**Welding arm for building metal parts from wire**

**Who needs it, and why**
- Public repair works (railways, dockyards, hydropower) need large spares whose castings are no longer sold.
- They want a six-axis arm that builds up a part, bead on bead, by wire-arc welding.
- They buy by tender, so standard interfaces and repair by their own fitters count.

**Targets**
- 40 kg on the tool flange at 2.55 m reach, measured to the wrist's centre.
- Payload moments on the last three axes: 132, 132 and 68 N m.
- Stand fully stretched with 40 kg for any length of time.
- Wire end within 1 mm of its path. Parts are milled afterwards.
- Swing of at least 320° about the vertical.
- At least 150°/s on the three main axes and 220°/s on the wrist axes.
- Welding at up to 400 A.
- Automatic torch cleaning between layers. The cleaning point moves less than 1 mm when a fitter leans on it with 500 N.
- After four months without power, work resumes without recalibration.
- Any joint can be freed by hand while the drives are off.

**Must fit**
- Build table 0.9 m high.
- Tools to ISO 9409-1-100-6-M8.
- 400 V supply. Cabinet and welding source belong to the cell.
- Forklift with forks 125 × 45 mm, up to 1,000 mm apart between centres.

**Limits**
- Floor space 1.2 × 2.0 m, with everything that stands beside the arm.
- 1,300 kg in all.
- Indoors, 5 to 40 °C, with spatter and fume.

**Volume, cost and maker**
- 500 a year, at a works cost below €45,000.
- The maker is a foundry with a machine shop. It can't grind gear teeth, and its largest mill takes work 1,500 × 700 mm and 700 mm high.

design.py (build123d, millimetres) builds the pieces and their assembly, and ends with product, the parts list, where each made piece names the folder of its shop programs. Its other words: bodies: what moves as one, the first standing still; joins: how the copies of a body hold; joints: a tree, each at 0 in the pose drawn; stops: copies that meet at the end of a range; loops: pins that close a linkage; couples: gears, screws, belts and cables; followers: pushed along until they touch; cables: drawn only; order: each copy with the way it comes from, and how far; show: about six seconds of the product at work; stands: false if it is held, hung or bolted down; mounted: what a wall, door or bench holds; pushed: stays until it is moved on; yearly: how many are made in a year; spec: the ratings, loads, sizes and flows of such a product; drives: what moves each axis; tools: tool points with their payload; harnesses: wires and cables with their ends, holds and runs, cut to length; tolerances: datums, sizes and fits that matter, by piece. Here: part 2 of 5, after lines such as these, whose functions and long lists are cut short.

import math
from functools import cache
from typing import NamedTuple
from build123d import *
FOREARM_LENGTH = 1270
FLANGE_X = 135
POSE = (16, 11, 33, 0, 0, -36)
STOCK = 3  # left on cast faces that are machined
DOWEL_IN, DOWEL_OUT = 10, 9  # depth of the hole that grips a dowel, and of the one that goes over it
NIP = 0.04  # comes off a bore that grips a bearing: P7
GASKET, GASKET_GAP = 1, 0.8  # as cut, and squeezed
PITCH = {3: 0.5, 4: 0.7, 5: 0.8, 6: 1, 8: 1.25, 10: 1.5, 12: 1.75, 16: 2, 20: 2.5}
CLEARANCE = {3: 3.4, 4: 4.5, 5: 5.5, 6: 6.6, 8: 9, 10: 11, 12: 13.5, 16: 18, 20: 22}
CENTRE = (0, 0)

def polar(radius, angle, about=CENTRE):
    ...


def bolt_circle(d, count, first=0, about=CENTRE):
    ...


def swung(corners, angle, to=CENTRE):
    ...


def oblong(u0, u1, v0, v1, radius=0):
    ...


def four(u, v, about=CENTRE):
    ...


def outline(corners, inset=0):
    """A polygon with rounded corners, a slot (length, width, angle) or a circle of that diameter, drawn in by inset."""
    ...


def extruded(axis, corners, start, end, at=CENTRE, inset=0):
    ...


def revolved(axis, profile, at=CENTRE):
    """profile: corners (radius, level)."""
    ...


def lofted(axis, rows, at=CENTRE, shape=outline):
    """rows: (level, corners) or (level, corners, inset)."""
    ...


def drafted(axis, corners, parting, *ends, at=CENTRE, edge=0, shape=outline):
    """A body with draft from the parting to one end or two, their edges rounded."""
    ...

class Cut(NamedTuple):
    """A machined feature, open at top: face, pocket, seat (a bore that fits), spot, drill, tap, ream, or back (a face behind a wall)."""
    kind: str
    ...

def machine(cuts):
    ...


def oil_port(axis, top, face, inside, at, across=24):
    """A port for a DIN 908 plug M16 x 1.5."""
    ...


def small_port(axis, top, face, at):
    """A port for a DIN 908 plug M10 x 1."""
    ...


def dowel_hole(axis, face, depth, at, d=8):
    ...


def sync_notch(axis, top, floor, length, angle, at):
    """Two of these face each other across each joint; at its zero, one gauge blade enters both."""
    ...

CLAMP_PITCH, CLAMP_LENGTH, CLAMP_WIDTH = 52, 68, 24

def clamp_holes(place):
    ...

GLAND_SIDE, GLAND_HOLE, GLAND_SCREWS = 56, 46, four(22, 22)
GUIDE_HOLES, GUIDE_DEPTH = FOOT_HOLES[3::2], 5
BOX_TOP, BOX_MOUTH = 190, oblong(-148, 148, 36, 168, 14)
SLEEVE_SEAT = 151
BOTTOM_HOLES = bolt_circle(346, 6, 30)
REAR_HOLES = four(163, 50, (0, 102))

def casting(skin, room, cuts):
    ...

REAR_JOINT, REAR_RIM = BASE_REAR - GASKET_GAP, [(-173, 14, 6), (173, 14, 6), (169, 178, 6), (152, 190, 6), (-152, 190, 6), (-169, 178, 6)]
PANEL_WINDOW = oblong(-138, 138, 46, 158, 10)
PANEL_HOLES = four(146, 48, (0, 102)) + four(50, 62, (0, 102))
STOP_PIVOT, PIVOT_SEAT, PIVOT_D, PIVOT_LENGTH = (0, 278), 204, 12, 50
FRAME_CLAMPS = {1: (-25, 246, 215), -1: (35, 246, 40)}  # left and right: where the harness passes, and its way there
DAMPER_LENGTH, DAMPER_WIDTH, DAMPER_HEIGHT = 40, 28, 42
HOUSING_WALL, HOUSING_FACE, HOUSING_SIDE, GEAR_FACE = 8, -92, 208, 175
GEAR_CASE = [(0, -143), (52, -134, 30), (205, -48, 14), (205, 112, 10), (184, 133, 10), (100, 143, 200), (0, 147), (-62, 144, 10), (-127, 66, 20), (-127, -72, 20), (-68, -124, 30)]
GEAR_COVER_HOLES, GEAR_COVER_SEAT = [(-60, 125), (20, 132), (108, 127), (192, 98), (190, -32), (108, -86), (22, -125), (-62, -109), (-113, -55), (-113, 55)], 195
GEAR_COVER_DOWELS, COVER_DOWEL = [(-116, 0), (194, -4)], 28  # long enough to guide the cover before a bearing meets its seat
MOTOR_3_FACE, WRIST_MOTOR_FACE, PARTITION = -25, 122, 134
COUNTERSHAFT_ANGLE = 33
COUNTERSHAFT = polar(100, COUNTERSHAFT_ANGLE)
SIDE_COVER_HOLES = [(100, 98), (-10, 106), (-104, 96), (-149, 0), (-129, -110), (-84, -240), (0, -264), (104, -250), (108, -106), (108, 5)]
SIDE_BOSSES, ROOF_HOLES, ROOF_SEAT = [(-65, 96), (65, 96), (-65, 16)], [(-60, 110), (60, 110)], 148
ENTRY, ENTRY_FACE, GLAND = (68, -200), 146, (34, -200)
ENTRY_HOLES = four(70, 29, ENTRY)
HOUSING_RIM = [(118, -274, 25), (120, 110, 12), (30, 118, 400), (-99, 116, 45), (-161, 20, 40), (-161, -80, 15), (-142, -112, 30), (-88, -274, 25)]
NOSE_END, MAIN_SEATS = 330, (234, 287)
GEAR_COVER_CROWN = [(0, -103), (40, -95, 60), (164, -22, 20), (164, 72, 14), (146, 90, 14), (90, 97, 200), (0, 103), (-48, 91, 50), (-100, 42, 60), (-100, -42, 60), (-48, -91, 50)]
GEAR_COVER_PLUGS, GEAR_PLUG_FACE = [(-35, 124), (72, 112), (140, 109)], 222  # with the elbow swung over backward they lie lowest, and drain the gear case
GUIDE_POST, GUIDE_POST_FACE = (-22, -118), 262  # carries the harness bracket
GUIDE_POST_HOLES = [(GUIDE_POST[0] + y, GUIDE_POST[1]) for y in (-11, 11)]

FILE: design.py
GEAR_COVER_CUTS = [
    Cut("face", "joint face", "X", GEAR_FACE - 2 * STOCK - 1, GEAR_FACE, oblong(-145, 222, -160, 165, 27)),
    Cut("seat", "rear main bearing", "X", 213, MAIN_SEATS[0], 140 - NIP),
    Cut("seat", "countershaft bearing", "X", 213, 228.3, 40, [COUNTERSHAFT]),
    Cut("spot", "bearing relief", "X", 228.3, 230, 32, [COUNTERSHAFT]),
    Cut("drill", "screw holes", "X", GEAR_FACE, 230, CLEARANCE[8], GEAR_COVER_HOLES),
    Cut("ream", "dowels", "X", GEAR_FACE, GEAR_FACE + COVER_DOWEL - DOWEL_IN + 1, 8, GEAR_COVER_DOWELS),
    Cut("face", "nose", "X", NOSE_END + STOCK + 1, NOSE_END, 190),
    Cut("seat", "seal seat", "X", NOSE_END, 317, 160),
    sync_notch("X", NOSE_END, NOSE_END - 4, 10, 90, (0, 88)),
    Cut("pocket", "room for the spindle's flange", "X", 317, 310, 146),
    Cut("seat", "front main bearing", "X", 310, MAIN_SEATS[1], 140 - NIP),
    Cut("face", "bracket post", "X", GUIDE_POST_FACE + 3, GUIDE_POST_FACE, oblong(-28, 28, -14, 14, 11), [GUIDE_POST]),
    Cut("spot", "screw seats", "X", 250, GEAR_COVER_SEAT, 22, GEAR_COVER_HOLES),
    *oil_port("X", 250, GEAR_PLUG_FACE, 182, GEAR_COVER_PLUGS, 27),
    Cut("tap", "bracket screws", "X", GUIDE_POST_FACE, GUIDE_POST_FACE - 14, 6, GUIDE_POST_HOLES),
]


@cache
def gear_cover_skin():
    with BuildPart() as skin:
        add(lofted("X", [(GEAR_FACE - STOCK, GEAR_CASE), (202, GEAR_CASE, 1), (247, GEAR_COVER_CROWN)]))
        add(revolved("X", [(0, 200), (113, 200), (100, 262), (86, NOSE_END + STOCK), (0, NOSE_END + STOCK)]))
        add(drafted("X", oblong(-23, 23, -12, 12, 9), 200, GUIDE_POST_FACE + 2, at=GUIDE_POST))
        add([drafted("X", 27, 198, GEAR_PLUG_FACE + 2, at=at) for at in GEAR_COVER_PLUGS])
    return skin.part


@cache
def gear_cover_room():
    with BuildPart() as room:
        add(extruded("X", GEAR_CASE, GEAR_FACE - 10, 185, inset=HOUSING_WALL))
        add([extruded("X", 20, GEAR_FACE - 10, 185, at) for at in GEAR_COVER_HOLES + GEAR_COVER_DOWELS], mode=Mode.SUBTRACT)
        add(revolved("X", [(0, 170), (93, 170), (92, 213, 3), (67, 213), (67, 230), (64, 230), (64, 290), (67, 290), (67, 320), (77, 320), (77, 340), (0, 340)]))
        add(extruded("X", [(40, -70, 10), (168, -10, 20), (168, 84, 20), (30, 84, 10)], 170, 213))
        add(extruded("X", [(86, -44, 6), (156, -10, 12), (156, 76, 12), (114, 76, 6), (114, 30, 14), (86, 16, 6)], 200, 238))
    return room.part


def make_gear_cover():
    return casting(gear_cover_skin(), gear_cover_room(), GEAR_COVER_CUTS)


# ---------------------------------------------------------------- forearm and wrist castings
FOREARM_ROOT, WRIST_BACK = 331, -192
FOREARM_END = FOREARM_LENGTH + WRIST_BACK
FOREARM_TUBE = [(0, FOREARM_ROOT - STOCK), (86, FOREARM_ROOT - STOCK), (80, 364, 16), (57, 386, 20), (52, 1030), (0, 1030)]
WRIST_FLANGE = [(75, 0), (73, 50, 12), (42, 80, 12), (-42, 80, 12), (-73, 50, 12), (-75, 0), (-73, -50, 12), (-42, -80, 12), (42, -80, 12), (73, -50, 12)]
WRIST_HOLES, WRIST_DOWELS, WRIST_SCREW_SEAT = four(15, 68), [(52, -46), (-52, -46)], -172
WRIST_SIDE_HOLES, WRIST_SIDE_SEAT = [(side * y, z) for side in (1, -1) for y, z in ((64, 36), (56, 52))], -178
SPINDLE_HOLES, SPINDLE_DOWEL, TUBE_SEAL_SEAT = bolt_circle(122, 10, 18), (61, 0), FOREARM_END - 20.6
FOREARM_FLATS = [(575, 52.5), (850, 50.5)]  # place and face of the two flats on top, for equipment
FOREARM_CUTS = [
    Cut("face", "root face", "X", FOREARM_ROOT - 2 * STOCK - 1, FOREARM_ROOT, 190),
    Cut("seat", "spindle pilot", "X", FOREARM_ROOT, FOREARM_ROOT + 8, 80),
    Cut("tap", "spindle screws", "X", FOREARM_ROOT, FOREARM_ROOT + 18, 8, SPINDLE_HOLES),
    dowel_hole("X", FOREARM_ROOT, DOWEL_IN, SPINDLE_DOWEL),
    sync_notch("X", FOREARM_ROOT, FOREARM_ROOT + 4, 10, 90, (0, 87)),
    Cut("face", "wrist face", "X", FOREARM_END + 2 * STOCK + 1, FOREARM_END, 200),
    Cut("seat", "drive tube bearing and seal", "X", FOREARM_END, TUBE_SEAL_SEAT, 55),
    Cut("tap", "wrist screws", "X", FOREARM_END, FOREARM_END - 23, 10, WRIST_HOLES),
    Cut("tap", "wrist side screws", "X", FOREARM_END, FOREARM_END - 14, 8, WRIST_SIDE_HOLES),
    Cut("ream", "wrist dowels", "X", FOREARM_END, FOREARM_END - DOWEL_IN, 8, WRIST_DOWELS),
    *(Cut("pocket", "equipment flat", "Z", face + 4, face, oblong(-22, 22, -34, 34, 11), [(x, 0)]) for x, face in FOREARM_FLATS),
]


@cache
def forearm_skin():
    neck = [(y * 0.62, z * 0.58, *(2 * r for r in rest)) for y, z, *rest in WRIST_FLANGE]
    with BuildPart() as skin:
        add(revolved("X", FOREARM_TUBE))
        add([lofted("Y", [(side * 47, oblong(426, 985, -25, 25, 24)), (side * 59, oblong(426, 985, -25, 25, 24), -12)]) for side in (1, -1)], mode=Mode.SUBTRACT)  # a long flat on each side
        add(lofted("X", [(995, neck), (1042, WRIST_FLANGE), (FOREARM_END + STOCK, WRIST_FLANGE)]))
    return skin.part


@cache
def forearm_room():
    with BuildPart() as room:
        add(revolved("X", [(0, 320), (37, 320), (37, 350), (49, 362, 8), (45, 1032, 8), (24, 1050), (24, 1090), (0, 1090)]))
        add(extruded("X", oblong(-40, 40, -60, 60), 300, 1100), mode=Mode.INTERSECT)
    return room.part


def make_forearm():
    return casting(forearm_skin(), forearm_room(), FOREARM_CUTS)


SLOT_HALF, SHAFT_OFFSET = 34, 38
CHEEK_FACES, CHEEK_BORE = {-1: -98, 1: 78}, 156
TILT_COVER_HOLES, CONE_COVER_HOLES = bolt_circle(170, 8), bolt_circle(169, 4, 45)
OFFSET_SHAFTS = {5: (-SHAFT_OFFSET, 0), 6: (SHAFT_OFFSET, 0)}
SPUR_CHAMBER, WRIST_RING = (126, 74, 0), (135, 83)  # and the middle line of the O-ring round it
SHIM = 0.5  # as drawn; each shim is picked from a set, and lapped
PINION_CUPS = (80, 148.5)  # from the tilt axis to the backs of a bevel pinion's two cups
CHAMBER_FLOOR, RETAINER_HOLES = -PINION_CUPS[1] - SHIM, [(0, 27.5), (0, -27.5)]
PILOT_BEARING, PILOT_FACE, PILOT_FLOAT = (15, 28, 7), -140, 2  # of the drive shaft's pinion: bore, outside and width; its rear face; the room before it
PAD_FACE, CHAMBER_PLUG, CHAMBER_WAY = 76, (-119, 30), 20
PAD_HOLES, BLANKING_SCREWS = [(-119, 12), (-112, -37)], [((-121, -24), 73), ((-110, -32), -86)]
SLOT_FLOOR = [(-49, 10, 4), (-62, 29, 6), (-82, 31, 4), (-100, 52, 8), (WRIST_SCREW_SEAT + STOCK, 57), (WRIST_SCREW_SEAT + STOCK, 120), (120, 120)]


def wrist_section(high, right, left):
    half = [(left, 0), (left - 2, high - 26, 12), (left - 24, high, 12), (right + 24, high, 12), (right + 2, high - 26, 12)]
    return half + [(right, 0)] + [(y, -z, r) for y, z, r in half[:0:-1]]


@cache
def wrist_housing_skin():
    with BuildPart() as skin:
        add(lofted("X", [(WRIST_BACK - STOCK, WRIST_FLANGE), (-174, WRIST_FLANGE), (-166, wrist_section(70, -73, 72)), (-24, wrist_section(88, -84, 74))]))
        add(revolved("Y", [(0, CHEEK_FACES[-1] - STOCK), (93, CHEEK_FACES[-1] - STOCK), (100, -86, 6), (100, -42, 6), (92, -30), (91, 30), (92, CHEEK_FACES[1] + STOCK), (0, CHEEK_FACES[1] + STOCK)]))
        add(lofted("Y", [(-70, oblong(-136, -60, -48, 48, 12)), (-90, oblong(-130, -60, -42, 42, 10))]))
        add(lofted("Y", [(66, oblong(-138, -100, -48, 48, 14)), (PAD_FACE + 2, oblong(-135, -103, -45, 45, 12))]))
        add([extruded("X", 134, 110, 160).rotate(Axis.Y, side * 126) for side in (1, -1)], mode=Mode.SUBTRACT)  # scoops for the tool flange
    return skin.part


@cache
def wrist_housing_room():
    with BuildPart() as room:
        add(extruded("Y", SLOT_FLOOR + [(x, -z, *rest) for x, z, *rest in SLOT_FLOOR[::-1]], -SLOT_HALF, SLOT_HALF))
        add(extruded("Y", 100, -SLOT_HALF, SLOT_HALF))
        add([extruded("X", SPUR_CHAMBER, WRIST_BACK - 10, CHAMBER_FLOOR - STOCK, inset=STOCK), extruded("X", 24, -160, -92)])
        add([extruded("X", 36, -160, -84, at) for at in OFFSET_SHAFTS.values()])
        for side in (1, -1):
            add(revolved("Y", [(0, 0), (42, 0), (42, side * 57), (75, side * 57), (75, side * 110), (0, side * 110)]))
    return room.part


WRIST_HOUSING_JIG = [Cut("tap", "retainer screws", "X", CHAMBER_FLOOR, CHAMBER_FLOOR + 13, 5, [hole for at in OFFSET_SHAFTS.values() for hole in swung(RETAINER_HOLES, 0, at)])]
WRIST_HOUSING_CUTS = [
    Cut("face", "forearm face", "X", WRIST_BACK - 2 * STOCK - 1, WRIST_BACK, 200),
    Cut("pocket", "spur gear chamber", "X", WRIST_BACK, CHAMBER_FLOOR, SPUR_CHAMBER),
    Cut("pocket", "O-ring groove", "X", WRIST_BACK, WRIST_BACK + 1.5, (WRIST_RING[0] + 3, WRIST_RING[1] + 3, 0), island=(WRIST_RING[0] - 3, WRIST_RING[1] - 3, 0)),
    Cut("spot", "room for the hub", "X", CHAMBER_FLOOR, PILOT_FACE, 30),
    Cut("seat", "pilot bearing", "X", PILOT_FACE, PILOT_FACE + PILOT_BEARING[2] + PILOT_FLOAT, PILOT_BEARING[1]),
    Cut("seat", "pinion shaft bearings", "X", CHAMBER_FLOOR, SHIM - PINION_CUPS[0], 42, list(OFFSET_SHAFTS.values())),
    Cut("spot", "bevel pinion chambers", "X", SHIM - PINION_CUPS[0], -60, 38, list(OFFSET_SHAFTS.values())),
    Cut("spot", "bevel pinion chambers", "X", -60, -56.5, 31, list(OFFSET_SHAFTS.values())),
    Cut("drill", "wrist screws", "X", WRIST_BACK, WRIST_SCREW_SEAT + 4, CLEARANCE[10], WRIST_HOLES),
    Cut("drill", "wrist side screws", "X", WRIST_BACK, WRIST_SIDE_SEAT + 2, CLEARANCE[8], WRIST_SIDE_HOLES),
    Cut("drill", "oil way", "X", CHAMBER_FLOOR, CHAMBER_PLUG[0] + 2, 8, [(CHAMBER_WAY, CHAMBER_PLUG[1])]),
    Cut("ream", "dowels", "X", WRIST_BACK, WRIST_BACK + 11, 8, WRIST_DOWELS),
    *[cut for side, face in CHEEK_FACES.items() for cut in (
        Cut("face", "cheek", "Y", face + side * (STOCK + 1), face, 200),
        Cut("seat", "crown wheel chamber", "Y", face, side * 54, CHEEK_BORE),
        Cut("pocket", "room for the teeth", "Y", side * 54, side * 45, CHEEK_BORE - 1, island=111),
        Cut("seat", "tilt bearing", "Y", side * 54, side * 44, 100 - NIP),
        Cut("seat", "tilt seal", "Y", side * 44, side * 36, 95),
        *(Cut("pocket", "side screw seats", "Y", side * 80, side * (y - 8), oblong(WRIST_SIDE_SEAT, -141, z - 11, z + 26, 4)) for y, z in WRIST_SIDE_HOLES[:2]),
        Cut("spot", "gripper hole", "Y", side * 76, side * 50, 14, [(-135, -62)]),
        Cut("tap", "cover screws", "Y", face, face - side * 12, 5, CONE_COVER_HOLES if side > 0 else TILT_COVER_HOLES))],
    *[Cut("pocket", "wrist screw seats", "Z", side * 82, side * 58, oblong(WRIST_SCREW_SEAT, WRIST_SCREW_SEAT + 24, -32, 32, 7)) for side in (1, -1)],
    Cut("pocket", "pad", "Y", PAD_FACE + 3, PAD_FACE, oblong(-139, -99, -49, 49, 11)),
    small_port("Y", PAD_FACE + 3, PAD_FACE, CHAMBER_PLUG)[1],
    Cut("drill", "oil way", "Y", PAD_FACE, CHAMBER_WAY - 2, 7.5, [CHAMBER_PLUG]),
    Cut("tap", "calibration tool holes", "Y", PAD_FACE, PAD_FACE - 9, 6, PAD_HOLES),
    *[cut for at, seat in BLANKING_SCREWS for side in [math.copysign(1, seat)] for cut in (
        Cut("spot", "blanking screw seat", "Y", seat + side * 5, seat, 11, [at]),
        Cut("tap", "blanking screw", "Y", seat, seat - side * 10, 5, [at]))],
    sync_notch("X", 101, 93, 22, 0, (-42, 0)),
]


def make_wrist_housing():
    return casting(wrist_housing_skin(), wrist_housing_room(), WRIST_HOUSING_CUTS + WRIST_HOUSING_JIG)


TILT_HALF, TILT_NOSE = 32, 84
TRUNNION_ANGLES, TRUNNION_DOWEL = (70, 110, 150, 210, 250, 290), (-32, 0)
TRUNNION_HOLES, CROSS_HOLES = ([polar(radius, a) for a in TRUNNION_ANGLES] for radius in (32, 33.5))
TRUNNION_PILOTS = {-1: 50, 1: 58}  # both mitre gears go in through the left one
FLANGE_CUPS, FLANGE_BEARING = (52.5, 70.5), (35, 55, 14, 11.5)  # the cups' backs; bore, outside, width and cup's width
NOSE_HOLES = four(22, 37)
TILT_BODY_CUTS = [
    *[cut for side, screw, places in ((1, 5, CROSS_HOLES), (-1, 6, TRUNNION_HOLES)) for cut in (
        Cut("face", "side", "Y", side * (TILT_HALF + STOCK + 1), side * TILT_HALF, oblong(-62, 104, -62, 62, 27)),
        Cut("seat", "trunnion pilot", "Y", side * TILT_HALF, -side, TRUNNION_PILOTS[side]),
        Cut("tap", "trunnion screws", "Y", side * TILT_HALF, side * (TILT_HALF - 13), screw, places))],
    Cut("ream", "trunnion dowel", "Y", -TILT_HALF, 10 - TILT_HALF, 6, [TRUNNION_DOWEL]),
    Cut("face", "nose", "X", TILT_NOSE + 2 * STOCK + 1, TILT_NOSE, oblong(-46, 46, -60, 60, 27)),
    Cut("seat", "flange bearings", "X", TILT_NOSE, FLANGE_CUPS[0] - FLANGE_BEARING[3], FLANGE_BEARING[1]),
    Cut("pocket", "way to the mitre gears", "X", FLANGE_CUPS[0] - FLANGE_BEARING[3], 31, 51),
    Cut("tap", "nose cap screws", "X", TILT_NOSE, TILT_NOSE - 12, 6, NOSE_HOLES),
]


@cache
def tilt_body_skin():
    with BuildPart() as skin:
        add(drafted("Y", 96, 0, -TILT_HALF - STOCK, TILT_HALF + STOCK))
        nose = [(0, 32), (68, 32, 4), (76, 46, 3), (TILT_NOSE + STOCK, 46, 2)]
        add(drafted("Y", nose + [(x, -z, *rest) for x, z, *rest in nose[::-1]], 0, -TILT_HALF - STOCK, TILT_HALF + STOCK))
    return skin.part


def tilt_body_room():
    right, left = (TRUNNION_PILOTS[side] / 2 - STOCK for side in (-1, 1))
    with BuildPart() as room:
        add(revolved("Y", [(0, -42), (right, -42), (right, 0), (left, 0), (left, 42), (0, 42)]))
        add(revolved("X", [(0, -12), (22, -12), (30, -4), (30, 28.5), (23.5, 35), (0, 35)]))
    return room.part


def make_tilt_body():
    return casting(tilt_body_skin(), tilt_body_room(), TILT_BODY_CUTS)


# ---------------------------------------------------------------- turned pieces and gears
FIT = 0.04  # comes off a spigot
WIDE_FIT = 0.1  # off a reducer's spigot, whose seat is milled
COVER_FIT = 0.2  # off a cover's spigot, which its O-ring fills
TIGHT, WIDE_TIGHT = 0.012, 0.024  # go on a shaft under a bearing, m5: to 30 mm, and from 80
THIN_TIGHT = 0.01  # under the thin rings of the centre gear's bearing and the pilot bearing, k5
EDGE = 0.5
PRESSURE_ANGLE = math.radians(20)


class Spur(NamedTuple):
    module: float
    teeth: int
    shift: float
    backlash: float  # of its mesh; half comes off its own teeth

    @property
    def tip(self):
        return round(self.module * (self.teeth + 2 + 2 * self.shift), 2)

    def led_in(self, end):
        """The stages of teeth that slide into mesh with that end, which is chamfered."""
        return (self.tip, end - self.module), (self.tip, self.tip - 4 * self.module, end)


class Bevel(NamedTuple):
    """Straight teeth for shafts at right angles; the cones meet at the piece's origin, and a gap lies on +x."""
    module: float
    teeth: int
    mate: int
    shift: float
    backlash: float
    face: float
    fillet: float = 0  # radius in the root, at the heel

    @property
    def cone(self):
        return math.atan2(self.teeth, self.mate)

    @property
    def length(self):
        return self.module * math.hypot(self.teeth, self.mate) / 2

    @property
    def toe(self):
        return 1 - self.face / self.length

    @property
    def tip(self):
        return self.module * (1 + self.shift)

    @property
    def root(self):
        return self.module * (self.shift - 1.2)

    def at(self, height, part=1):
        """Radius and level of a point so high over the pitch cone, at that part of the cone's length."""
        return (part * (self.length * math.sin(self.cone) + height * math.cos(self.cone)), part * (self.length * math.cos(self.cone) - height * math.sin(self.cone)))


class Turned(NamedTuple):
    """Along z from start. A stage is (diameter, up to), or (from diameter, to diameter, up to) for a taper."""
    start: float
    outside: list
    inside: list = ()
    cuts: list = ()
    gear: object = None
    keyway: tuple = ()  # width, and reach from the axis
    groove: tuple = ()  # diameter, from, to
    spline: object = None  # in the bore, if there is one
    bore_grooves: list = ()  # each: diameter, from, to


def half_tooth(module, teeth, shift, backlash, radius):
    """Half the angle that an involute tooth takes up at that radius."""
    pitch = module * teeth / 2
    lean = math.acos(min(pitch * math.cos(PRESSURE_ANGLE) / radius, 1))
    return (math.pi / 2 + 2 * shift * math.tan(PRESSURE_ANGLE)) / teeth - backlash / 4 / pitch + math.tan(PRESSURE_ANGLE) - PRESSURE_ANGLE - math.tan(lean) + lean


def spur_outline(gear):
    """A tooth stands on +x."""
    tip, root = gear.tip / 2, gear.tip / 2 - 2.25 * gear.module
    foot = max(gear.module * gear.teeth / 2 * math.cos(PRESSURE_ANGLE), root + 0.22 * gear.module)
    flank = [(r, math.degrees(half_tooth(*gear, r))) for r in (foot, (foot + tip) / 2, tip)]
    step, edges = 360 / gear.teeth, []
    for k in range(gear.teeth):
        rising, falling = [polar(r, k * step - a) for r, a in flank], [polar(r, k * step + a) for r, a in flank[::-1]]
        edges += [Edge.make_three_point_arc(*rising), Edge.make_line(rising[-1], falling[0]), Edge.make_three_point_arc(*falling),
                  Edge.make_three_point_arc(falling[-1], polar(root, (k + 0.5) * step), polar(foot, (k + 1) * step - flank[0][1]))]
    return Face(Wire(edges))


def bevel_flank(gear, steps=6):
    """Half the gap's width at the heel, at heights from the root to over the tip."""
    teeth = gear.teeth / math.cos(gear.cone)
    pitch, flank = gear.module * teeth / 2, []
    for k in range(steps + 1):
        radius = pitch + gear.root + gear.fillet + 1.06 * k / steps * (gear.tip - gear.root - gear.fillet)
        angle = math.pi / teeth - half_tooth(gear.module, teeth, gear.shift, gear.backlash, radius)
        flank.append((radius * math.sin(angle), radius * math.cos(angle) - pitch))
    width, foot = flank[0]
    rounding = [polar(gear.fillet, 90 * k / steps - 90) for k in range(steps) if gear.fillet]
    return [(width - gear.fillet + across, foot + up) for across, up in rounding] + flank


def bevel_gaps(gear):
    def section(part):
        left, right = ([Vector(gear.at(h, part)[0], side * w * part, gear.at(h, part)[1]) for w, h in bevel_flank(gear)] for side in (1, -1))
        radius, level = gear.at(gear.tip + 1, part)
        foot = len(left) // 2 if gear.fillet else 0
        return Wire([*(Edge.make_spline(side[foot:]) for side in (left, right)), *Wire.make_polygon([left[-1], (radius, 0, level), right[-1]], close=False).edges(),
                     *(Edge.make_three_point_arc(side[0], side[foot // 2], side[foot]) for side in (left, right) if foot), Edge.make_line(right[0], left[0])])

    gap = Solid.make_loft([section(gear.toe - 0.12), section(1.06)], ruled=True)
    return [gap.rotate(Axis.Z, 360 * k / gear.teeth) for k in range(gear.teeth)]


def bevel_head(gear, back, rim=0):
    """Start and first stages of a pinion: tip cone, a rim of that diameter if its heel is turned off, then back cone down to a diameter."""
    (toe_r, toe_z), (heel_r, heel_z) = gear.at(gear.tip, gear.toe), gear.at(gear.tip)
    widest = rim or 2 * heel_r
    first, last = (heel_z + (heel_r - d / 2) * math.tan(gear.cone) for d in (widest, back))
    return toe_z, [(2 * toe_r, widest, heel_z * widest / 2 / heel_r), *([(rim, first)] if rim else []), (widest, back, last)]


def crown_blank(gear, dish, back):
    """Start, outside and inside stages of a dished crown wheel."""
    (toe_r, toe_z), (heel_r, heel_z) = gear.at(gear.tip, gear.toe), gear.at(gear.tip)
    return toe_z, [(2 * toe_r, 2 * heel_r, heel_z), (2 * heel_r, back)], [(round(2 * toe_r - 2), dish)]


def wall(start, stages, side=1):
    """Corners (radius, level) of an outside (side 1) or a bore (-1), with each standing square edge broken."""
    corners = []
    for *sizes, end in stages:
        corners += [(sizes[0] / 2, start), (sizes[-1] / 2, end)]
        start = end
    corners = [p for p, q in zip(corners, [None] + corners) if q is None or math.dist(p, q) > 1e-6]
    run, broken = [(corners[0][0] - 9 * side, corners[0][1]), *corners, (corners[-1][0] - 9 * side, start)], []
    for a, b, c in zip(run, run[1:], run[2:]):
        before, after = math.dist(a, b), math.dist(b, c)
        turn = ((b[0] - a[0]) * (c[1] - b[1]) - (b[1] - a[1]) * (c[0] - b[0])) / before / after
        if side * turn > 0.999 and min(before, after) > 1.4 * EDGE and (a[0] == b[0] or a[1] == b[1]):
            broken += [tuple(q + (p - q) * EDGE / length for p, q in zip(other, b)) for other, length in ((a, before), (c, after))]
        else:
            broken.append(b)
    return broken


def span(piece, d, stages):
    """From and to of each plain stage of that diameter."""
    return [(a, stage[-1]) for a, stage in zip([piece.start] + [s[-1] for s in stages], stages) if len(stage) == 2 and abs(stage[0] - d) < 0.2]


def toothed(piece, gear):
    """From and to of the spur teeth on a piece's outside."""
    levels = [z for a, stage in zip([piece.start] + [s[-1] for s in piece.outside], piece.outside) if stage[0] == gear.tip for z in (a, stage[-1])]
    return levels[0], levels[-1]


def turned(piece):
    end = piece.outside[-1][-1]
    spur = piece.gear if isinstance(piece.gear, Spur) else None if piece.inside else piece.spline
    body = [(spur.tip - 4.7 * spur.module, stage[-1]) if spur and stage[0] == spur.tip else stage for stage in piece.outside]
    with BuildPart() as part:
        with BuildSketch(Plane.XZ):
            Polygon((0, piece.start), *wall(piece.start, body), (0, end), align=None)
        revolve(axis=Axis.Z)
        if spur:
            a, b = toothed(piece, spur)
            extrude(Pos(0, 0, a) * spur_outline(spur), b - a, dir=(0, 0, 1))
            for tip, small, _ in [stage for stage in piece.outside if len(stage) == 3 and stage[0] == spur.tip]:
                add(revolved("Z", [(small / 2, b), (tip - small / 2, b - 2 * spur.module), (tip - small / 2, b)]), mode=Mode.SUBTRACT)
        if piece.spline and piece.inside:
            extrude(Pos(0, 0, piece.start) * spur_outline(piece.spline._replace(backlash=0)), end - piece.start, dir=(0, 0, 1), mode=Mode.SUBTRACT)
        if piece.inside:
            add(revolved("Z", [(0, piece.start), *wall(piece.start, piece.inside, -1), (0, end)]), mode=Mode.SUBTRACT)
        if piece.groove:
            d, a, b = piece.groove
            add(revolved("Z", oblong(d / 2, d / 2 + 5, a, b)), mode=Mode.SUBTRACT)
        for d, a, b in piece.bore_grooves:
            add(extruded("Z", d, a, b), mode=Mode.SUBTRACT)
        if piece.keyway:
            width, reach = piece.keyway
            add(extruded("Z", oblong(0, reach, -width / 2, width / 2), piece.start, end), mode=Mode.SUBTRACT)
        if piece.cuts:
            machine(piece.cuts)
        if isinstance(piece.gear, Bevel):
            add(bevel_gaps(piece.gear), mode=Mode.SUBTRACT)
    return part.part


def counterbored(size, top, seat, through, at):
    return [Cut("spot", "counterbores", "Z", top, seat, {5: 9.5, 6: 11, 8: 14}[size], at), Cut("drill", "screw holes", "Z", seat, through, CLEARANCE[size], at)]


def cross_hole(d, level, across):
    return Cut("drill", "pin hole", "Y", across / 2 + 1, -across / 2 - 1, d, [(0, level)])


def key_seat(key, shaft, level):
    width, _, length, depth = key
    return Cut("pocket", "key seat", "X", shaft / 2 + 0.5, shaft / 2 - depth, (length, width, 90), [(0, level)])


def keyway(key, shaft):
    width, height, _, depth = key
    return (width, shaft / 2 - depth + height + 0.3)

KEY_5, KEY_8, KEY_10 = (5, 5, 36, 3), (8, 7, 20, 4), (10, 8, 32, 5)  # DIN 6885 A: width, height, length, depth in the shaft


def spur_pair(module, pinion, wheel, shift, backlash):
    return Spur(module, pinion, shift, backlash), Spur(module, wheel, -shift, backlash)


# Teeth of each pair, pinion first
# A gear maker grinds the flanks of the second pair of axis 4, the offset pairs and the crown pairs, which run with little backlash
# The other flanks are not ground, so each of their meshes is cut with the backlash that growth and run-out in the quench, its mounting and its warmth can take up
# The motors' pairs are then set closer by sliding the motor, and the bevels by their shims.
SWIVEL_PAIR, SECOND_PAIR_4, OFFSET_PAIR = spur_pair(2, 48, 97, 0, 0.2), spur_pair(2, 14, 86, 0.3, 0.06), spur_pair(2, 18, 20, 0, 0.05)
FIRST_PAIR_4, PAIR_5, PAIR_6 = (spur_pair(1.25, 14, teeth, 0.3, 0.1) for teeth in (90, 130, 124))  # wheel 6 clears pinion 5
CROWN_PAIR = Bevel(2.5, 12, 60, 0.35, 0.05, 17), Bevel(2.5, 60, 12, -0.35, 0.05, 17)
MITRE = Bevel(3.75, 15, 15, 0, 0.15, 14, 2)
SPLINE = Spur(1, 23, 0, 0.02)  # centred on its tips

# Axis 1
CENTRE_WHEEL_HOLES = bolt_circle(100, 6)
SLEEVE_RING, SLEEVE_TOP, SLEEVE_BORE = 170, 308, 59
BEAD_D, BEAD_BACK, BEAD_PLAY, BEAD_GROOVE_D, BEAD_GROOVE_END = 59.7, 9, 0.2, 60, 12.8  # a bush's bead and its groove, from the sleeve's end
CABLE_SLEEVE = Turned(SLEEVE_SEAT, [(89.9, 154.8), (65, SLEEVE_TOP)], [(SLEEVE_BORE, SLEEVE_TOP)], groove=(62.8, SLEEVE_RING - 1, SLEEVE_RING + 1),
                      bore_grooves=[(BEAD_GROOVE_D, face + way * (BEAD_BACK - BEAD_PLAY), face + way * BEAD_GROOVE_END) for face, way in ((SLEEVE_SEAT, 1), (SLEEVE_TOP, -1))])
# One in each end of the sleeve keeps the harness off the steel. Its bead snaps into the groove, and holds it when cold or creep has slackened the fit
SLEEVE_BUSH = Turned(-12, [(58.8, BEAD_D, -10), (BEAD_D, 0), (64.5, 9)], [(52, 50, -10), (50, 2), (50, 52, 5.5), (52, 56, 8), (56, 61, 9)], groove=(SLEEVE_BORE + 0.08, -BEAD_BACK, 0))
CENTRE_WHEEL = Turned(262, [(SWIVEL_PAIR[1].tip, 280), (86, 284)], [(80, 284)], counterbored(8, 280, 271, 261, CENTRE_WHEEL_HOLES), SWIVEL_PAIR[1])
PINION_1 = Turned(261, [(SWIVEL_PAIR[0].tip, 281), (44, 296)], [(34, 267.5), (24, 296)], gear=SWIVEL_PAIR[0], keyway=keyway(KEY_8, 24))
STOP_PIN = Turned(155, [(40, 220), (40, 28, 228), (28, 291)], cuts=[Cut("drill", "eye", "X", 15, -15, PIVOT_D + 0.2, [STOP_PIVOT])])
GUIDE_BUSH = Turned(-GUIDE_DEPTH, [(25 - FIT, 11)], [(17, 11)])

# Axis 4 and the drives through the forearm
PINION_PIN, COUNTER_KEY, TUBE_KEY, CIRCLIP_FACE = 132, 161, 172, 160
TUBE_ENDS, SHAFT_ENDS, SHAFT_PINS = (215, 1040), (128, 1126), (135, 1120)
TUBE_D, TUBE_BORE, SHAFT_D = 28, 22, 15
TUBE_SOCKET, TUBE_SPIGOT, TUBE_PRESS = 22.5, 30, 0.03  # the ends are pressed into reamed sockets before they are welded
TRACK = 0.15  # comes off a seal's track, so that a bearing's ring passes over it
# The drive shaft is held endwise by a bronze washer at each end of the drive tube, between ground faces and in oil; they are picked for 0.2 mm of float in all.
TUBE_FACES, THRUST_WASHER, THRUST_GAP = (155, 1096), (SHAFT_D, 28, 1.5), 1.6
SHAFT_SEALS = (TUBE_FACES[0] + 4, TUBE_FACES[1] - 4)  # their backs: each seal lies 1 mm under the tube's face
WHEEL_4_HOLES, WHEEL_4_DOWEL = bolt_circle(82, 8, COUNTERSHAFT_ANGLE - 22.5), polar(41, COUNTERSHAFT_ANGLE)  # at the axis' zero the screws pass either side of the counter wheel
# Each motor pinion is chilled and shrunk into the socket in its motor's shaft, and pinned. Pinion 4 reaches furthest, and has a stout collar up to the hob's run-out.
SHANK, SHANK_PRESS, SHANK_ENDS = 15, 0.02, (WRIST_MOTOR_FACE - 10, WRIST_MOTOR_FACE + 18)
PINION_SHANK, SHANK_CUTS = (SHANK + SHANK_PRESS, SHANK_ENDS[1] + 0.5), [cross_hole(4, PINION_PIN, SHANK)]
PINION_4 = Turned(SHANK_ENDS[0], [PINION_SHANK, (19, 167), *FIRST_PAIR_4[0].led_in(181)], cuts=SHANK_CUTS, gear=FIRST_PAIR_4[0], groove=(14.8, 158, 167))
PINION_5 = Turned(SHANK_ENDS[0], [(PINION_SHANK[0], 154), *PAIR_5[0].led_in(166)], cuts=SHANK_CUTS, gear=PAIR_5[0])
PINION_6 = Turned(SHANK_ENDS[0], [(PINION_SHANK[0], 141), *PAIR_6[0].led_in(153)], cuts=SHANK_CUTS, gear=PAIR_6[0])
COUNTER_PINION = Turned(128, [(15 + TIGHT, 182), (SECOND_PAIR_4[0].tip, 210), (23, 216), (17 + TIGHT, 228)], cuts=[key_seat(KEY_5, 15, COUNTER_KEY)], gear=SECOND_PAIR_4[0])
COUNTER_WHEEL = Turned(137, [(20, 140), (28, 168), (FIRST_PAIR_4[1].tip, 180), (24, 182)], [(15, 182)], gear=FIRST_PAIR_4[1], keyway=keyway(KEY_5, 15))
WHEEL_4 = Turned(184, [(SECOND_PAIR_4[1].tip, 208), (64 - FIT, 213)], [(55 - TIGHT, 197), (47, 206), (40, 213)],
                 [*counterbored(8, 184, 193, 209, WHEEL_4_HOLES), dowel_hole("Z", 184, 25, WHEEL_4_DOWEL)], SECOND_PAIR_4[1])
SPINDLE = Turned(208, [(100 + WIDE_TIGHT, 312), (108, 314), (140, FOREARM_ROOT), (80 - FIT, FOREARM_ROOT + 6)], [(64, FOREARM_ROOT + 6)],
                 [Cut("spot", "counterbores", "Z", 314, 322, 14, SPINDLE_HOLES), Cut("drill", "screw holes", "Z", FOREARM_ROOT, 321, CLEARANCE[8], SPINDLE_HOLES),
                  Cut("tap", "wheel screws", "Z", 208, 226, 8, WHEEL_4_HOLES), dowel_hole("Z", 208, DOWEL_IN, WHEEL_4_DOWEL),
                  dowel_hole("Z", FOREARM_ROOT, -DOWEL_OUT, SPINDLE_DOWEL)])  # a piece apart from the forearm
WHEEL_5 = Turned(155, [(PAIR_5[1].tip, 165), (52, 182), (37, 184)], [(44, CIRCLIP_FACE), (30, 184)], gear=PAIR_5[1], keyway=keyway(KEY_8, 30))
WHEEL_6 = Turned(SHAFT_ENDS[0], [(28, 142), (PAIR_6[1].tip, 152), (29, TUBE_FACES[0] - THRUST_GAP)], [(SHAFT_D, TUBE_FACES[0] - THRUST_GAP)], [cross_hole(5, SHAFT_PINS[0], 28)], PAIR_6[1])
TUBE_STUB = Turned(TUBE_FACES[0], [(30 + TIGHT, 208), (TUBE_D, TUBE_ENDS[0]), (TUBE_SOCKET + TUBE_PRESS, TUBE_ENDS[0] + TUBE_SPIGOT)], [(21, SHAFT_SEALS[0]), (17, SHAFT_SEALS[0] + 15), (16, TUBE_ENDS[0] + TUBE_SPIGOT)],
                   [key_seat(KEY_8, 30, TUBE_KEY)], groove=(28.6, CIRCLIP_FACE - 1.6, CIRCLIP_FACE))
TUBE_PINION = Turned(TUBE_ENDS[1] - TUBE_SPIGOT, [(TUBE_SOCKET + TUBE_PRESS, TUBE_ENDS[1]), (TUBE_D, 1053), (TUBE_D, 30 - TRACK, 1056), (30 - TRACK, 1064.5), (30 + TIGHT, FOREARM_END), *OFFSET_PAIR[0].led_in(TUBE_FACES[1])],
                     [(16, SHAFT_SEALS[1] - 15), (17, SHAFT_SEALS[1]), (21, TUBE_FACES[1])], gear=OFFSET_PAIR[0])
# The shaft's pinion ends in a journal, whose pilot bearing floats in the wrist housing: its teeth run between that bearing and the tube's bush
PILOT_JOURNAL = FOREARM_LENGTH + PILOT_FACE, FOREARM_LENGTH + PILOT_FACE + PILOT_BEARING[2]
SHAFT_PINION = Turned(TUBE_FACES[1] + THRUST_GAP, [*OFFSET_PAIR[0].led_in(1113.5), (28, 1128), (19, PILOT_JOURNAL[0]), (PILOT_BEARING[0] + THIN_TIGHT, PILOT_JOURNAL[1])],
                      [(SHAFT_D, SHAFT_ENDS[1] + 1), (10.5, PILOT_JOURNAL[1])], [cross_hole(5, SHAFT_PINS[1], 28)], OFFSET_PAIR[0])

# Wrist
OFFSET_GEAR_MIDDLE, OFFSET_PINS, OFFSET_PIN = 173.5, (165, 182), (8, 28)  # the pins' levels, and their diameter and length
# The cross shaft runs in two taper roller bearings, back to back in the cross trunnion. Its end screw clamps crown wheel, shim, cones and spacer against its shoulder.
CROSS_CUPS, CROSS_BEARING, SPLINE_ENDS = (49, 55), (25, 47, 15, 11.5), (81, 94)  # the cups' backs; bore, outside, width and cup's width
CROSS_CONES, CROSS_NOSE = (CROSS_CUPS[0] - CROSS_BEARING[2], CROSS_CUPS[1] + CROSS_BEARING[2]), CROSS_CUPS[1] + CROSS_BEARING[3]
SPLINE_MIDDLE, CROWN_6_SEAT, CROWN_6_END = sum(SPLINE_ENDS) / 2, CROSS_CONES[1] + SHIM, SPLINE_ENDS[1] + 0.5
FLANGE_HOLES, FLANGE_DOWEL = bolt_circle(100, 6), polar(50, 30)  # ISO 9409-1-100-6-M8
# The tool flange goes in as a cartridge, with its nose cap and bearings on it. The cap's screws are put in and driven through these holes, which the adapter covers
FLANGE_ACCESS_D, FLANGE_ACCESS = 11, swung(NOSE_HOLES, -POSE[5])
OFFSET_GEAR = Turned(-17.5, [(26, -16.5), (OFFSET_PAIR[1].tip, -1.5), (30, 16.5), (26, 17.5)], [(20, 17.5)], [cross_hole(OFFSET_PIN[0], OFFSET_PINS[1] - OFFSET_GEAR_MIDDLE, 30)], OFFSET_PAIR[1])
BEARING_SLEEVE = Turned(PINION_CUPS[0] + 15, [(28, PINION_CUPS[1] - 15)], [(20.1, PINION_CUPS[1] - 15)])  # between the cones
PINION_TOE, PINION_HEAD = bevel_head(CROWN_PAIR[0], 25)
BEVEL_PINION = Turned(PINION_TOE, [*PINION_HEAD, (25, PINION_CUPS[0]), (20 + TIGHT, 191)], cuts=[cross_hole(OFFSET_PIN[0], level, 20) for level in OFFSET_PINS], gear=CROWN_PAIR[0])
MITRE_TOE, MITRE_HEAD = bevel_head(MITRE, 48, 57)
MITRE_RECESS = Cut("spot", "toe recess", "Z", MITRE_TOE, 20.5, 32)
CROSS_SHAFT = Turned(MITRE_TOE, [*MITRE_HEAD, (32, CROSS_CONES[0]), (25 + TIGHT, SPLINE_ENDS[0]), (SPLINE.tip, SPLINE_ENDS[1])], cuts=[MITRE_RECESS, Cut("tap", "end screw", "Z", SPLINE_ENDS[1], 75, 10)],
                     gear=MITRE, groove=(20, CROWN_6_SEAT + 0.5, SPLINE_ENDS[0]), spline=SPLINE)
# The flange gear is hard all over and has no thread: a screw and a nut of class 12, which a slot keeps from turning, draw it onto the tool flange
# Four dowels in jig-ground holes centre it and take the torque. The shaft's end is a cone, which only leads the gear and the bearings on
GEAR_DOWEL_POSITION = 0.008
FLANGE_END, GEAR_BACK, GEAR_DOWELS, FLANGE_SCREW_SEAT, FLANGE_NUT_SEAT = 36, FLANGE_CUPS[0] - FLANGE_BEARING[2] - SHIM, bolt_circle(24, 4, 45), 107, 23.5
FLANGE_GEAR = Turned(MITRE_TOE, [*MITRE_HEAD, (44, GEAR_BACK)], gear=MITRE,
                     cuts=[MITRE_RECESS, Cut("pocket", "nut slot", "Z", MITRE_RECESS.floor, FLANGE_NUT_SEAT, (26, 16.3, 0)), Cut("seat", "pilot", "Z", GEAR_BACK, FLANGE_END, 35),
                           Cut("drill", "flange screw", "Z", FLANGE_END, FLANGE_NUT_SEAT - 1, 10.5), Cut("ream", "dowels", "Z", FLANGE_END, FLANGE_END - 9, 5, GEAR_DOWELS)])
CROWN_TOE, CROWN_5_RIM, CROWN_5_DISH = crown_blank(CROWN_PAIR[1], 18, 32)
_, CROWN_6_RIM, CROWN_6_DISH = crown_blank(CROWN_PAIR[1], 22, 31)
CROWN_5 = Turned(CROWN_TOE, CROWN_5_RIM, [*CROWN_5_DISH, (86, 20), (36, 32)], [*counterbored(6, 32, 29, 19, TRUNNION_HOLES), Cut("drill", "pin hole", "Z", 32, 19, 6, [TRUNNION_DOWEL])], CROWN_PAIR[1])
CROWN_6 = Turned(CROWN_TOE, [*CROWN_6_RIM, (78, 41), (36, CROWN_6_END - SHAFT_OFFSET)], [*CROWN_6_DISH, (58, CROWN_6_SEAT - SHAFT_OFFSET), (25.5, CROWN_6_SEAT + 1.5 - SHAFT_OFFSET), (21.2, CROWN_6_END - SHAFT_OFFSET)],
                 gear=CROWN_PAIR[1], spline=SPLINE)
TRUNNION_END = 58 - SHIM
TRUNNION_RIM = [(75, 80 - TRACK, 38), (80 - TRACK, 43.5), (80 + WIDE_TIGHT, 54), (86 - FIT, TRUNNION_END)]  # the seal's lead and track, the bearing's seat and shoulder
TRUNNION = Turned(29, [(TRUNNION_PILOTS[-1] - FIT, TILT_HALF + SHIM), *TRUNNION_RIM], [(40, TRUNNION_END)],
                  [*counterbored(6, TRUNNION_END, 51.5, TILT_HALF - 1, TRUNNION_HOLES), Cut("drill", "pin hole", "Z", TRUNNION_END, TILT_HALF - 1, 6, [TRUNNION_DOWEL])])
CROSS_TRUNNION = Turned(29.5, [(TRUNNION_PILOTS[1] - FIT, TILT_HALF + SHIM), *TRUNNION_RIM, (56, CROSS_NOSE)],
                        [(55, 47 - NIP, 34), (47 - NIP, CROSS_CUPS[0]), (41, CROSS_CUPS[1]), (47 - NIP, CROSS_NOSE)],
                        counterbored(5, TRUNNION_END, 52, TILT_HALF - 1, CROSS_HOLES))
# Both spacers are faced to length at assembly: the first sets the preload of the cross shaft's bearings, the second lets the nose cap clamp both cups.
CROSS_SPACER = Turned(CROSS_CUPS[0], [(31, CROSS_CUPS[1])], [(25.1, CROSS_CUPS[1])])
NOSE_SPACER = Turned(FLANGE_CUPS[0], [(55 - FIT, FLANGE_CUPS[1])], [(49, FLANGE_CUPS[1])])
TOOL_FLANGE = Turned(FLANGE_END, [(34, 35 + TIGHT, GEAR_BACK), (35 + TIGHT, FLANGE_CUPS[1] + FLANGE_BEARING[2]), (40, 98), (46, 106), (46, 60, 113), (60, 100, 115), (100, 125, 124), (125, FLANGE_X)],
                     [(14, FLANGE_SCREW_SEAT), (32, FLANGE_X - 6), (63, FLANGE_X)],
                     [Cut("tap", "tool screws", "Z", FLANGE_X, 112, 8, FLANGE_HOLES), Cut("ream", "tool dowel", "Z", FLANGE_X, FLANGE_X - 9, 8, [FLANGE_DOWEL]),
                      Cut("drill", "access holes", "Z", FLANGE_X, 112, FLANGE_ACCESS_D, FLANGE_ACCESS),
                      sync_notch("Z", FLANGE_X, 123, 10, 90, (0, 65)), Cut("ream", "gear dowels", "Z", FLANGE_END, FLANGE_END + 8, 5, GEAR_DOWELS)])
COVER_GROOVE = (CHEEK_BORE - 4.8, -5.65, -1.5)  # for an O-ring of 3 mm cord
TILT_COVER = Turned(-8, [(CHEEK_BORE - COVER_FIT, 0), (186, 5), (186, 182, 7)], [(140, -4), (14.5, 7)],
                    [Cut("pocket", "recess", "Z", 7, 4, 128, island=44), *counterbored(5, 7, 3, -1, TILT_COVER_HOLES), Cut("tap", "oil port", "Z", 7, -7.5, 16, pitch=1.5)], groove=COVER_GROOVE)
CONE_COVER = Turned(-8, [(CHEEK_BORE - COVER_FIT, 0), (184, 3), (184, 138, 27), (138, 82, 38), (76, 39)],
                    cuts=[Cut("pocket", "hollow", "Z", -8, 2, 140), Cut("pocket", "hollow", "Z", 2, 20, 124), Cut("pocket", "room for the end screw", "Z", 20, 33, 70),
                          *counterbored(5, 20, 4, -1, CONE_COVER_HOLES)], groove=COVER_GROOVE)

# Welding equipment
SENSOR_HOLES = bolt_circle(44, 4, 45)
TORCH_ADAPTER = Turned(-5, [(63 - FIT, 0), (140, 22)], [(20, 22)], [*counterbored(8, 22, 12, -1, FLANGE_HOLES), *counterbored(6, -5, 8, 23, SENSOR_HOLES), Cut("ream", "dowel", "Z", 0, 9, 8, [FLANGE_DOWEL])])
DECK = 164
DECK_SPACER = Turned(ROOF_SEAT, [(22, DECK)], [(CLEARANCE[8], DECK)])


def make_cable_sleeve():
    return turned(CABLE_SLEEVE)


def make_sleeve_bush():
    return turned(SLEEVE_BUSH)


def make_centre_wheel():
    return turned(CENTRE_WHEEL)


def make_pinion_1():
    return turned(PINION_1)


def make_stop_pin():
    return turned(STOP_PIN)


def make_guide_bush():
    return turned(GUIDE_BUSH)


def make_pinion_4():
    return turned(PINION_4)


def make_pinion_5():
    return turned(PINION_5)


def make_pinion_6():
    return turned(PINION_6)


def make_counter_pinion():
    return turned(COUNTER_PINION)


def make_counter_wheel():
    return turned(COUNTER_WHEEL)


def make_wheel_4():
    return turned(WHEEL_4)


def make_spindle():
    return turned(SPINDLE)


def make_wheel_5():
    return turned(WHEEL_5)


def make_wheel_6():
    return turned(WHEEL_6)


def make_tube_stub():
    return turned(TUBE_STUB)


def make_tube_pinion():
    return turned(TUBE_PINION)


def make_shaft_pinion():
    return turned(SHAFT_PINION)


def make_offset_gear():
    return turned(OFFSET_GEAR)


def make_bearing_sleeve():
    return turned(BEARING_SLEEVE)


def make_bevel_pinion():
    return turned(BEVEL_PINION)


def make_cross_shaft():
    return turned(CROSS_SHAFT)


def make_flange_gear():
    return turned(FLANGE_GEAR)


def make_crown_5():
    return turned(CROWN_5)


def make_crown_6():
    return turned(CROWN_6)


def make_trunnion():
    return turned(TRUNNION)


def make_cross_trunnion():
    return turned(CROSS_TRUNNION)


def make_cross_spacer():
    return turned(CROSS_SPACER)


def make_nose_spacer():
    return turned(NOSE_SPACER)


def make_tool_flange():
    return turned(TOOL_FLANGE)


def make_tilt_cover():
    return turned(TILT_COVER)


def make_cone_cover():
    return turned(CONE_COVER)


def make_torch_adapter():
    return turned(TORCH_ADAPTER)


def make_deck_spacer():
    return turned(DECK_SPACER)


DRIVE_TUBE_CUTS = [Cut("ream", "socket", "Z", level, level + way * (TUBE_SPIGOT + 1), TUBE_SOCKET) for level, way in zip(TUBE_ENDS, (1, -1))]


def make_drive_tube():
    with BuildPart() as tube:
        with BuildSketch(Plane.XY.offset(TUBE_ENDS[0])):
            Circle(TUBE_D / 2)
            Circle(TUBE_BORE / 2, mode=Mode.SUBTRACT)
        extrude(amount=TUBE_ENDS[1] - TUBE_ENDS[0])
        machine(DRIVE_TUBE_CUTS)
    return tube.part


DRIVE_SHAFT_CUTS = [cross_hole(5, level, SHAFT_D) for level in SHAFT_PINS]


def make_drive_shaft():
    with BuildPart() as shaft:
        with BuildSketch(Plane.XY.offset(SHAFT_ENDS[0])):
            Circle(SHAFT_D / 2)
        extrude(amount=SHAFT_ENDS[1] - SHAFT_ENDS[0])
        machine(DRIVE_SHAFT_CUTS)
    return shaft.part


NOSE_CAP, NOSE_CAP_THICK, NOSE_CAP_SPIGOT = oblong(-TILT_HALF, TILT_HALF, -46, 46), 12, 2
NOSE_CAP_CUTS = [Cut("pocket", "joint face", "Z", -NOSE_CAP_SPIGOT, 0, 130, island=55 - 0.15), Cut("pocket", "bore", "Z", -NOSE_CAP_SPIGOT, 6, 50),
                 Cut("seat", "seal seat", "Z", NOSE_CAP_THICK, 5, 52), *counterbored(6, NOSE_CAP_THICK, 6, -1, NOSE_HOLES),
                 *(sync_notch("Z", NOSE_CAP_THICK, NOSE_CAP_THICK - 3, 10, angle, at) for angle, at in ((0, (-34, 0)), (90, (0, 45))))]


def nose_cap_blank():
    return extruded("Z", NOSE_CAP, -NOSE_CAP_SPIGOT, NOSE_CAP_THICK)


def make_nose_cap():
    with BuildPart() as cap:
        add(nose_cap_blank())
        machine(NOSE_CAP_CUTS)
    return cap.part


# ---------------------------------------------------------------- moulded rubber
PAD_SIDE, PAD_HEIGHT, PAD_SEAT, DAMPER_SEAT, LIMITER_FLANGE = 64, 21, 8, 14, 1.5
LIMITERS = {"Pad limiter": (6, 9, 14, PAD_SEAT), "Damper limiter": (8, 12, 17, DAMPER_SEAT)}  # steel sleeves that the screws clamp: screw, outside, flange, length


def limiter_hole(top, _, outside, flange, length):
    add([extruded("Z", outside - 0.4, 0, top), extruded("Z", flange + 1, length - LIMITER_FLANGE, top)], mode=Mode.SUBTRACT)


def make_bump_pad():
    square = oblong(-PAD_SIDE / 2, PAD_SIDE / 2, -PAD_SIDE / 2, PAD_SIDE / 2, 6)
    with BuildPart() as pad:
        add(lofted("Z", [(0, square), (13, square, 3), (PAD_HEIGHT, square, 20)]))
        limiter_hole(PAD_HEIGHT, *LIMITERS["Pad limiter"])
    return pad.part


def make_damper():
    with BuildPart() as damper:
        add(drafted("Z", oblong(-DAMPER_LENGTH / 2, DAMPER_LENGTH / 2, -DAMPER_WIDTH / 2, DAMPER_WIDTH / 2, 6), 0, DAMPER_HEIGHT, edge=3))
        limiter_hole(DAMPER_HEIGHT, *LIMITERS["Damper limiter"])
    return damper.part


# ---------------------------------------------------------------- sheet and plate
HAND_HOLE = 40


class Sheet(NamedTuple):
    """The flat blank lies on z = 0. windows: (diameter or outline, places); bends: (y of the middle line, angle), by rising y."""
    thickness: float
    blank: object
    windows: list = ()
    cuts: list = ()
    bends: list = ()
    radius: float = 0
    bevelled: bool = False  # the cut edges of a plate that is too large to tumble

    @property
    def k(self):
        return 0.38 if self.radius <= self.thickness else 0.43

    def allowance(self, angle):
        return math.radians(abs(angle)) * (self.radius + self.k * self.thickness)

    def gain(self, angle):
        """By how much a bend makes the flat longer than the way over its inner corner."""
        return self.allowance(angle) - 2 * self.radius * math.tan(math.radians(abs(angle)) / 2)

    def pivot(self, middle, angle):
        return (0, middle - self.allowance(angle) / 2, self.thickness + self.radius if angle > 0 else -self.radius)

    def flange(self, count):
        """Where the flat goes beyond so many bends."""
        place = Location()
        for middle, angle in self.bends[:count]:
            pivot = Pos(self.pivot(middle, angle))
            place = place * pivot * Rot(angle, 0, 0) * pivot.inverse() * Pos(0, -self.allowance(angle), 0)
        return place


def cut_rims(part):
    """The outline and each opening that takes a hand, on the lowest face and on the highest."""
    level = part.faces().filter_by(Plane.XY).sort_by(Axis.Z)
    return [[face.outer_wire(), *(wire for wire in face.inner_wires() if wire.length > math.pi * HAND_HOLE)] for face in (level[0], level[-1])]


def break_edges(part):
    add(part.chamfer(EDGE, None, [edge for rims in cut_rims(part) for rim in rims for edge in rim.edges()]), mode=Mode.REPLACE)


def sheet(piece):
    with BuildPart() as flat:
        extrude(outline(piece.blank), piece.thickness, dir=(0, 0, 1))
        for size, places in piece.windows:
            add([extruded("Z", size, 0, piece.thickness, at) for at in places], mode=Mode.SUBTRACT)
        if piece.cuts:
            machine(piece.cuts)
        as_cut = flat.part
        if piece.bevelled:
            break_edges(as_cut)
    if not piece.bends:
        return flat.part
    limits = [-1000] + [middle + side * piece.allowance(angle) / 2 for middle, angle in piece.bends for side in (-1, 1)] + [1000]
    strips = [((as_cut if k % 2 else flat.part) & extruded("Z", oblong(-1000, 1000, a, b), -1, piece.thickness + 1)).solid() for k, (a, b) in enumerate(zip(limits, limits[1:]))]
    with BuildPart() as bent:
        add([piece.flange(k) * strip for k, strip in enumerate(strips[::2])])
        for k, (middle, angle) in enumerate(piece.bends):
            add(piece.flange(k) * Solid.revolve(strips[2 * k + 1].faces().sort_by(Axis.Y)[0], abs(angle), Axis(piece.pivot(middle, angle), (math.copysign(1, angle), 0, 0))))
    return bent.part


def tapped(size, thickness, at):
    return Cut("tap", "screw holes", "Z", thickness, -2.5 * PITCH[size], size, at)


def hat(thickness, width, inside, height, foot, windows, clamp_at=()):
    """A bridge with two feet; its origin is the middle of the first foot's outer edge."""
    piece = Sheet(thickness, [], radius=thickness)
    gain = piece.gain(90)
    lines = [foot + gain / 2]
    for leg in (height - thickness, inside, height - thickness):
        lines.append(lines[-1] + leg + gain)
    length = lines[-1] + lines[0]
    size, edge = windows
    on_top = [(CLEARANCE[6], [(0, length / 2 + y) for y in clamp_at])] if clamp_at else []
    return piece._replace(blank=oblong(-width / 2, width / 2, 0, length, 3), windows=[(size, [(0, edge), (0, length - edge)]), *on_top], bends=list(zip(lines, (90, -90, -90, 90))))


BATTERY_SIZE, STRAP_WIDTH, STRAP_FOOT, STRAP_EDGE = (54, 46, 18), 30, 14, 4.5
TRUNNION_SHIM = Sheet(SHIM, 76, [(TRUNNION_PILOTS[-1] + 0.5, [CENTRE]), (CLEARANCE[6], TRUNNION_HOLES + [TRUNNION_DOWEL])])
CROSS_SHIM = Sheet(SHIM, 76, [(TRUNNION_PILOTS[1] + 0.5, [CENTRE]), (CLEARANCE[5], CROSS_HOLES)])
BEARING_RETAINER = Sheet(6, [(28, 0, 22), (0, 39, 7), (-28, 0, 22), (0, -39, 7)], [(32, [CENTRE]), (CLEARANCE[5], RETAINER_HOLES)])
BOTTOM_PLATE = Sheet(6, 362, [(CLEARANCE[5], BOTTOM_HOLES), (10, [CENTRE])])  # with a drain hole
BATTERY_STRAP = hat(1.5, STRAP_WIDTH, BATTERY_SIZE[1], BATTERY_SIZE[2], STRAP_FOOT, (CLEARANCE[3], STRAP_EDGE))
STRAP_REACH = BATTERY_SIZE[1] / 2 + BATTERY_STRAP.thickness + STRAP_FOOT
STRAP_HOLES = [(0, side * (STRAP_REACH - STRAP_EDGE)) for side in (1, -1)]
# The battery's shelf stands on the back of the connector plate, and comes out with it. Its foot is narrow, and lies between two of the power socket's screws.
SHELF_AT, SHELF_FOOT, SHELF_HOLES, BATTERY_DEPTH, SHELF_STOCK = (135, 77), 19.5, [(6, 8.5), (-6, 8.5)], 52, Sheet(2.5, [], radius=2.5)
BATTERY_IN_FLAT = (0, SHELF_FOOT + SHELF_STOCK.gain(90) + BATTERY_DEPTH - SHELF_STOCK.thickness)
SHELF_EDGE = [(12, 0, 3), (12, 15, 2), (22, 15, 1), (22, BATTERY_IN_FLAT[1] + 40, 3)]
BATTERY_SHELF = SHELF_STOCK._replace(blank=SHELF_EDGE + [(-x, y, r) for x, y, r in SHELF_EDGE[::-1]], windows=[(CLEARANCE[4], SHELF_HOLES)],
                                     cuts=[tapped(3, SHELF_STOCK.thickness, swung(STRAP_HOLES, 0, BATTERY_IN_FLAT))], bends=[(SHELF_FOOT + SHELF_STOCK.gain(90) / 2, 90)])
PANEL = oblong(-154, 154, 31, 173, 8)
POWER_SOCKET, SIGNAL_SOCKET, MEASURING_BOARD, BRAKE_BOARD = (72, 77), (-8, 77), (-82, 102), (60, 131)
POWER_SOCKET_PITCH = (51.5, 16)  # size 16B: 103 x 32
POWER_SOCKET_HOLES, SIGNAL_SOCKET_HOLES = four(*POWER_SOCKET_PITCH, POWER_SOCKET), four(12, 12, SIGNAL_SOCKET)
MEASURING_BOARD_SIZE, BRAKE_BOARD_SIZE, BOARD_THICK, BOARD_MARGIN, STANDOFF = (100, 100), (140, 46), 1.6, 5, 10
BUTTONS = [(-45 + 18 * k, 12) for k in range(6)]  # on the brake board


def board_holes(size, about=CENTRE):
    return four(size[0] / 2 - BOARD_MARGIN, size[1] / 2 - BOARD_MARGIN, about)


BOARD_HOLES = board_holes(MEASURING_BOARD_SIZE, MEASURING_BOARD) + board_holes(BRAKE_BOARD_SIZE, BRAKE_BOARD)
EARTH_SCREW = (-20, 112)
CONNECTOR_PLATE = Sheet(4, PANEL, [(CLEARANCE[5], PANEL_HOLES), (oblong(-42, 42, -18, 18, 3), [POWER_SOCKET]), (21, [SIGNAL_SOCKET]), (9, swung(BUTTONS, 0, BRAKE_BOARD))],
                        [tapped(4, 4, POWER_SOCKET_HOLES + swung(SHELF_HOLES, 90, SHELF_AT) + [EARTH_SCREW]), tapped(3, 4, SIGNAL_SOCKET_HOLES + BOARD_HOLES)], bevelled=True)
PANEL_GASKET = Sheet(GASKET, PANEL, [(CLEARANCE[5], PANEL_HOLES), (PANEL_WINDOW, [CENTRE])])
REAR_GASKET = Sheet(GASKET, REAR_RIM, [(CLEARANCE[6], REAR_HOLES), (BOX_MOUTH, [CENTRE])])
SIDE_GASKET = Sheet(GASKET, HOUSING_RIM, [(CLEARANCE[6], SIDE_COVER_HOLES), ([(96, -253, 8), (99, 88, 8), (-86, 94, 25), (-140, 14, 20), (-140, -74, 8), (-122, -104, 30), (-73, -253, 8)], [CENTRE])])
ENTRY_BLANK = swung(oblong(-80, 80, -38, 38, 12), 0, ENTRY)
SPARE_PORTS = [(80, -207), (114, -197)]  # for the user's air and signals
ENTRY_PLATE = Sheet(6, ENTRY_BLANK, [(CLEARANCE[5], ENTRY_HOLES), (GLAND_HOLE, [GLAND])], [Cut("tap", "spare ports", "Z", 6, -4, 20, SPARE_PORTS, pitch=1.5), tapped(4, 6, swung(GLAND_SCREWS, 0, GLAND))])
ENTRY_GASKET = Sheet(GASKET, ENTRY_BLANK, [(CLEARANCE[5], ENTRY_HOLES), (oblong(-63, 63, -26, 26, 6), [ENTRY])])
GUIDE_CLAMP, ELBOW_DRESS_CLAMP, FRAME_DRESS_CLAMP = (-68, -150, -15), (6, -168, 0), (-52, 296, 20)
HARNESS_BRACKET = Sheet(6, [(-94, -106, 8), (4, -106, 8), (24, -128, 8), (24, -206, 8), (-20, -206, 8), (-94, -186, 8)], [(CLEARANCE[6], GUIDE_POST_HOLES + [(-44, z) for z in (-136, -152, -168)])], [tapped(6, 6, clamp_holes(GUIDE_CLAMP) + clamp_holes(ELBOW_DRESS_CLAMP))])
DRESS_PLATE = Sheet(6, [(48, 206, 6), (74, 228, 6), (24, 286, 6), (-52, 336, 6), (-80, 326, 6), (-54, 256, 6), (-38, 256, 6)],
                    [(CLEARANCE[6], clamp_holes(FRAME_CLAMPS[-1]))], [tapped(6, 6, clamp_holes(FRAME_DRESS_CLAMP))])
BRIDGE_HEIGHT = 42
DRESS_BRIDGE = hat(2.5, 30, 76, BRIDGE_HEIGHT, 26.5, (CLEARANCE[8], 12), (-CLAMP_PITCH / 2, CLAMP_PITCH / 2))
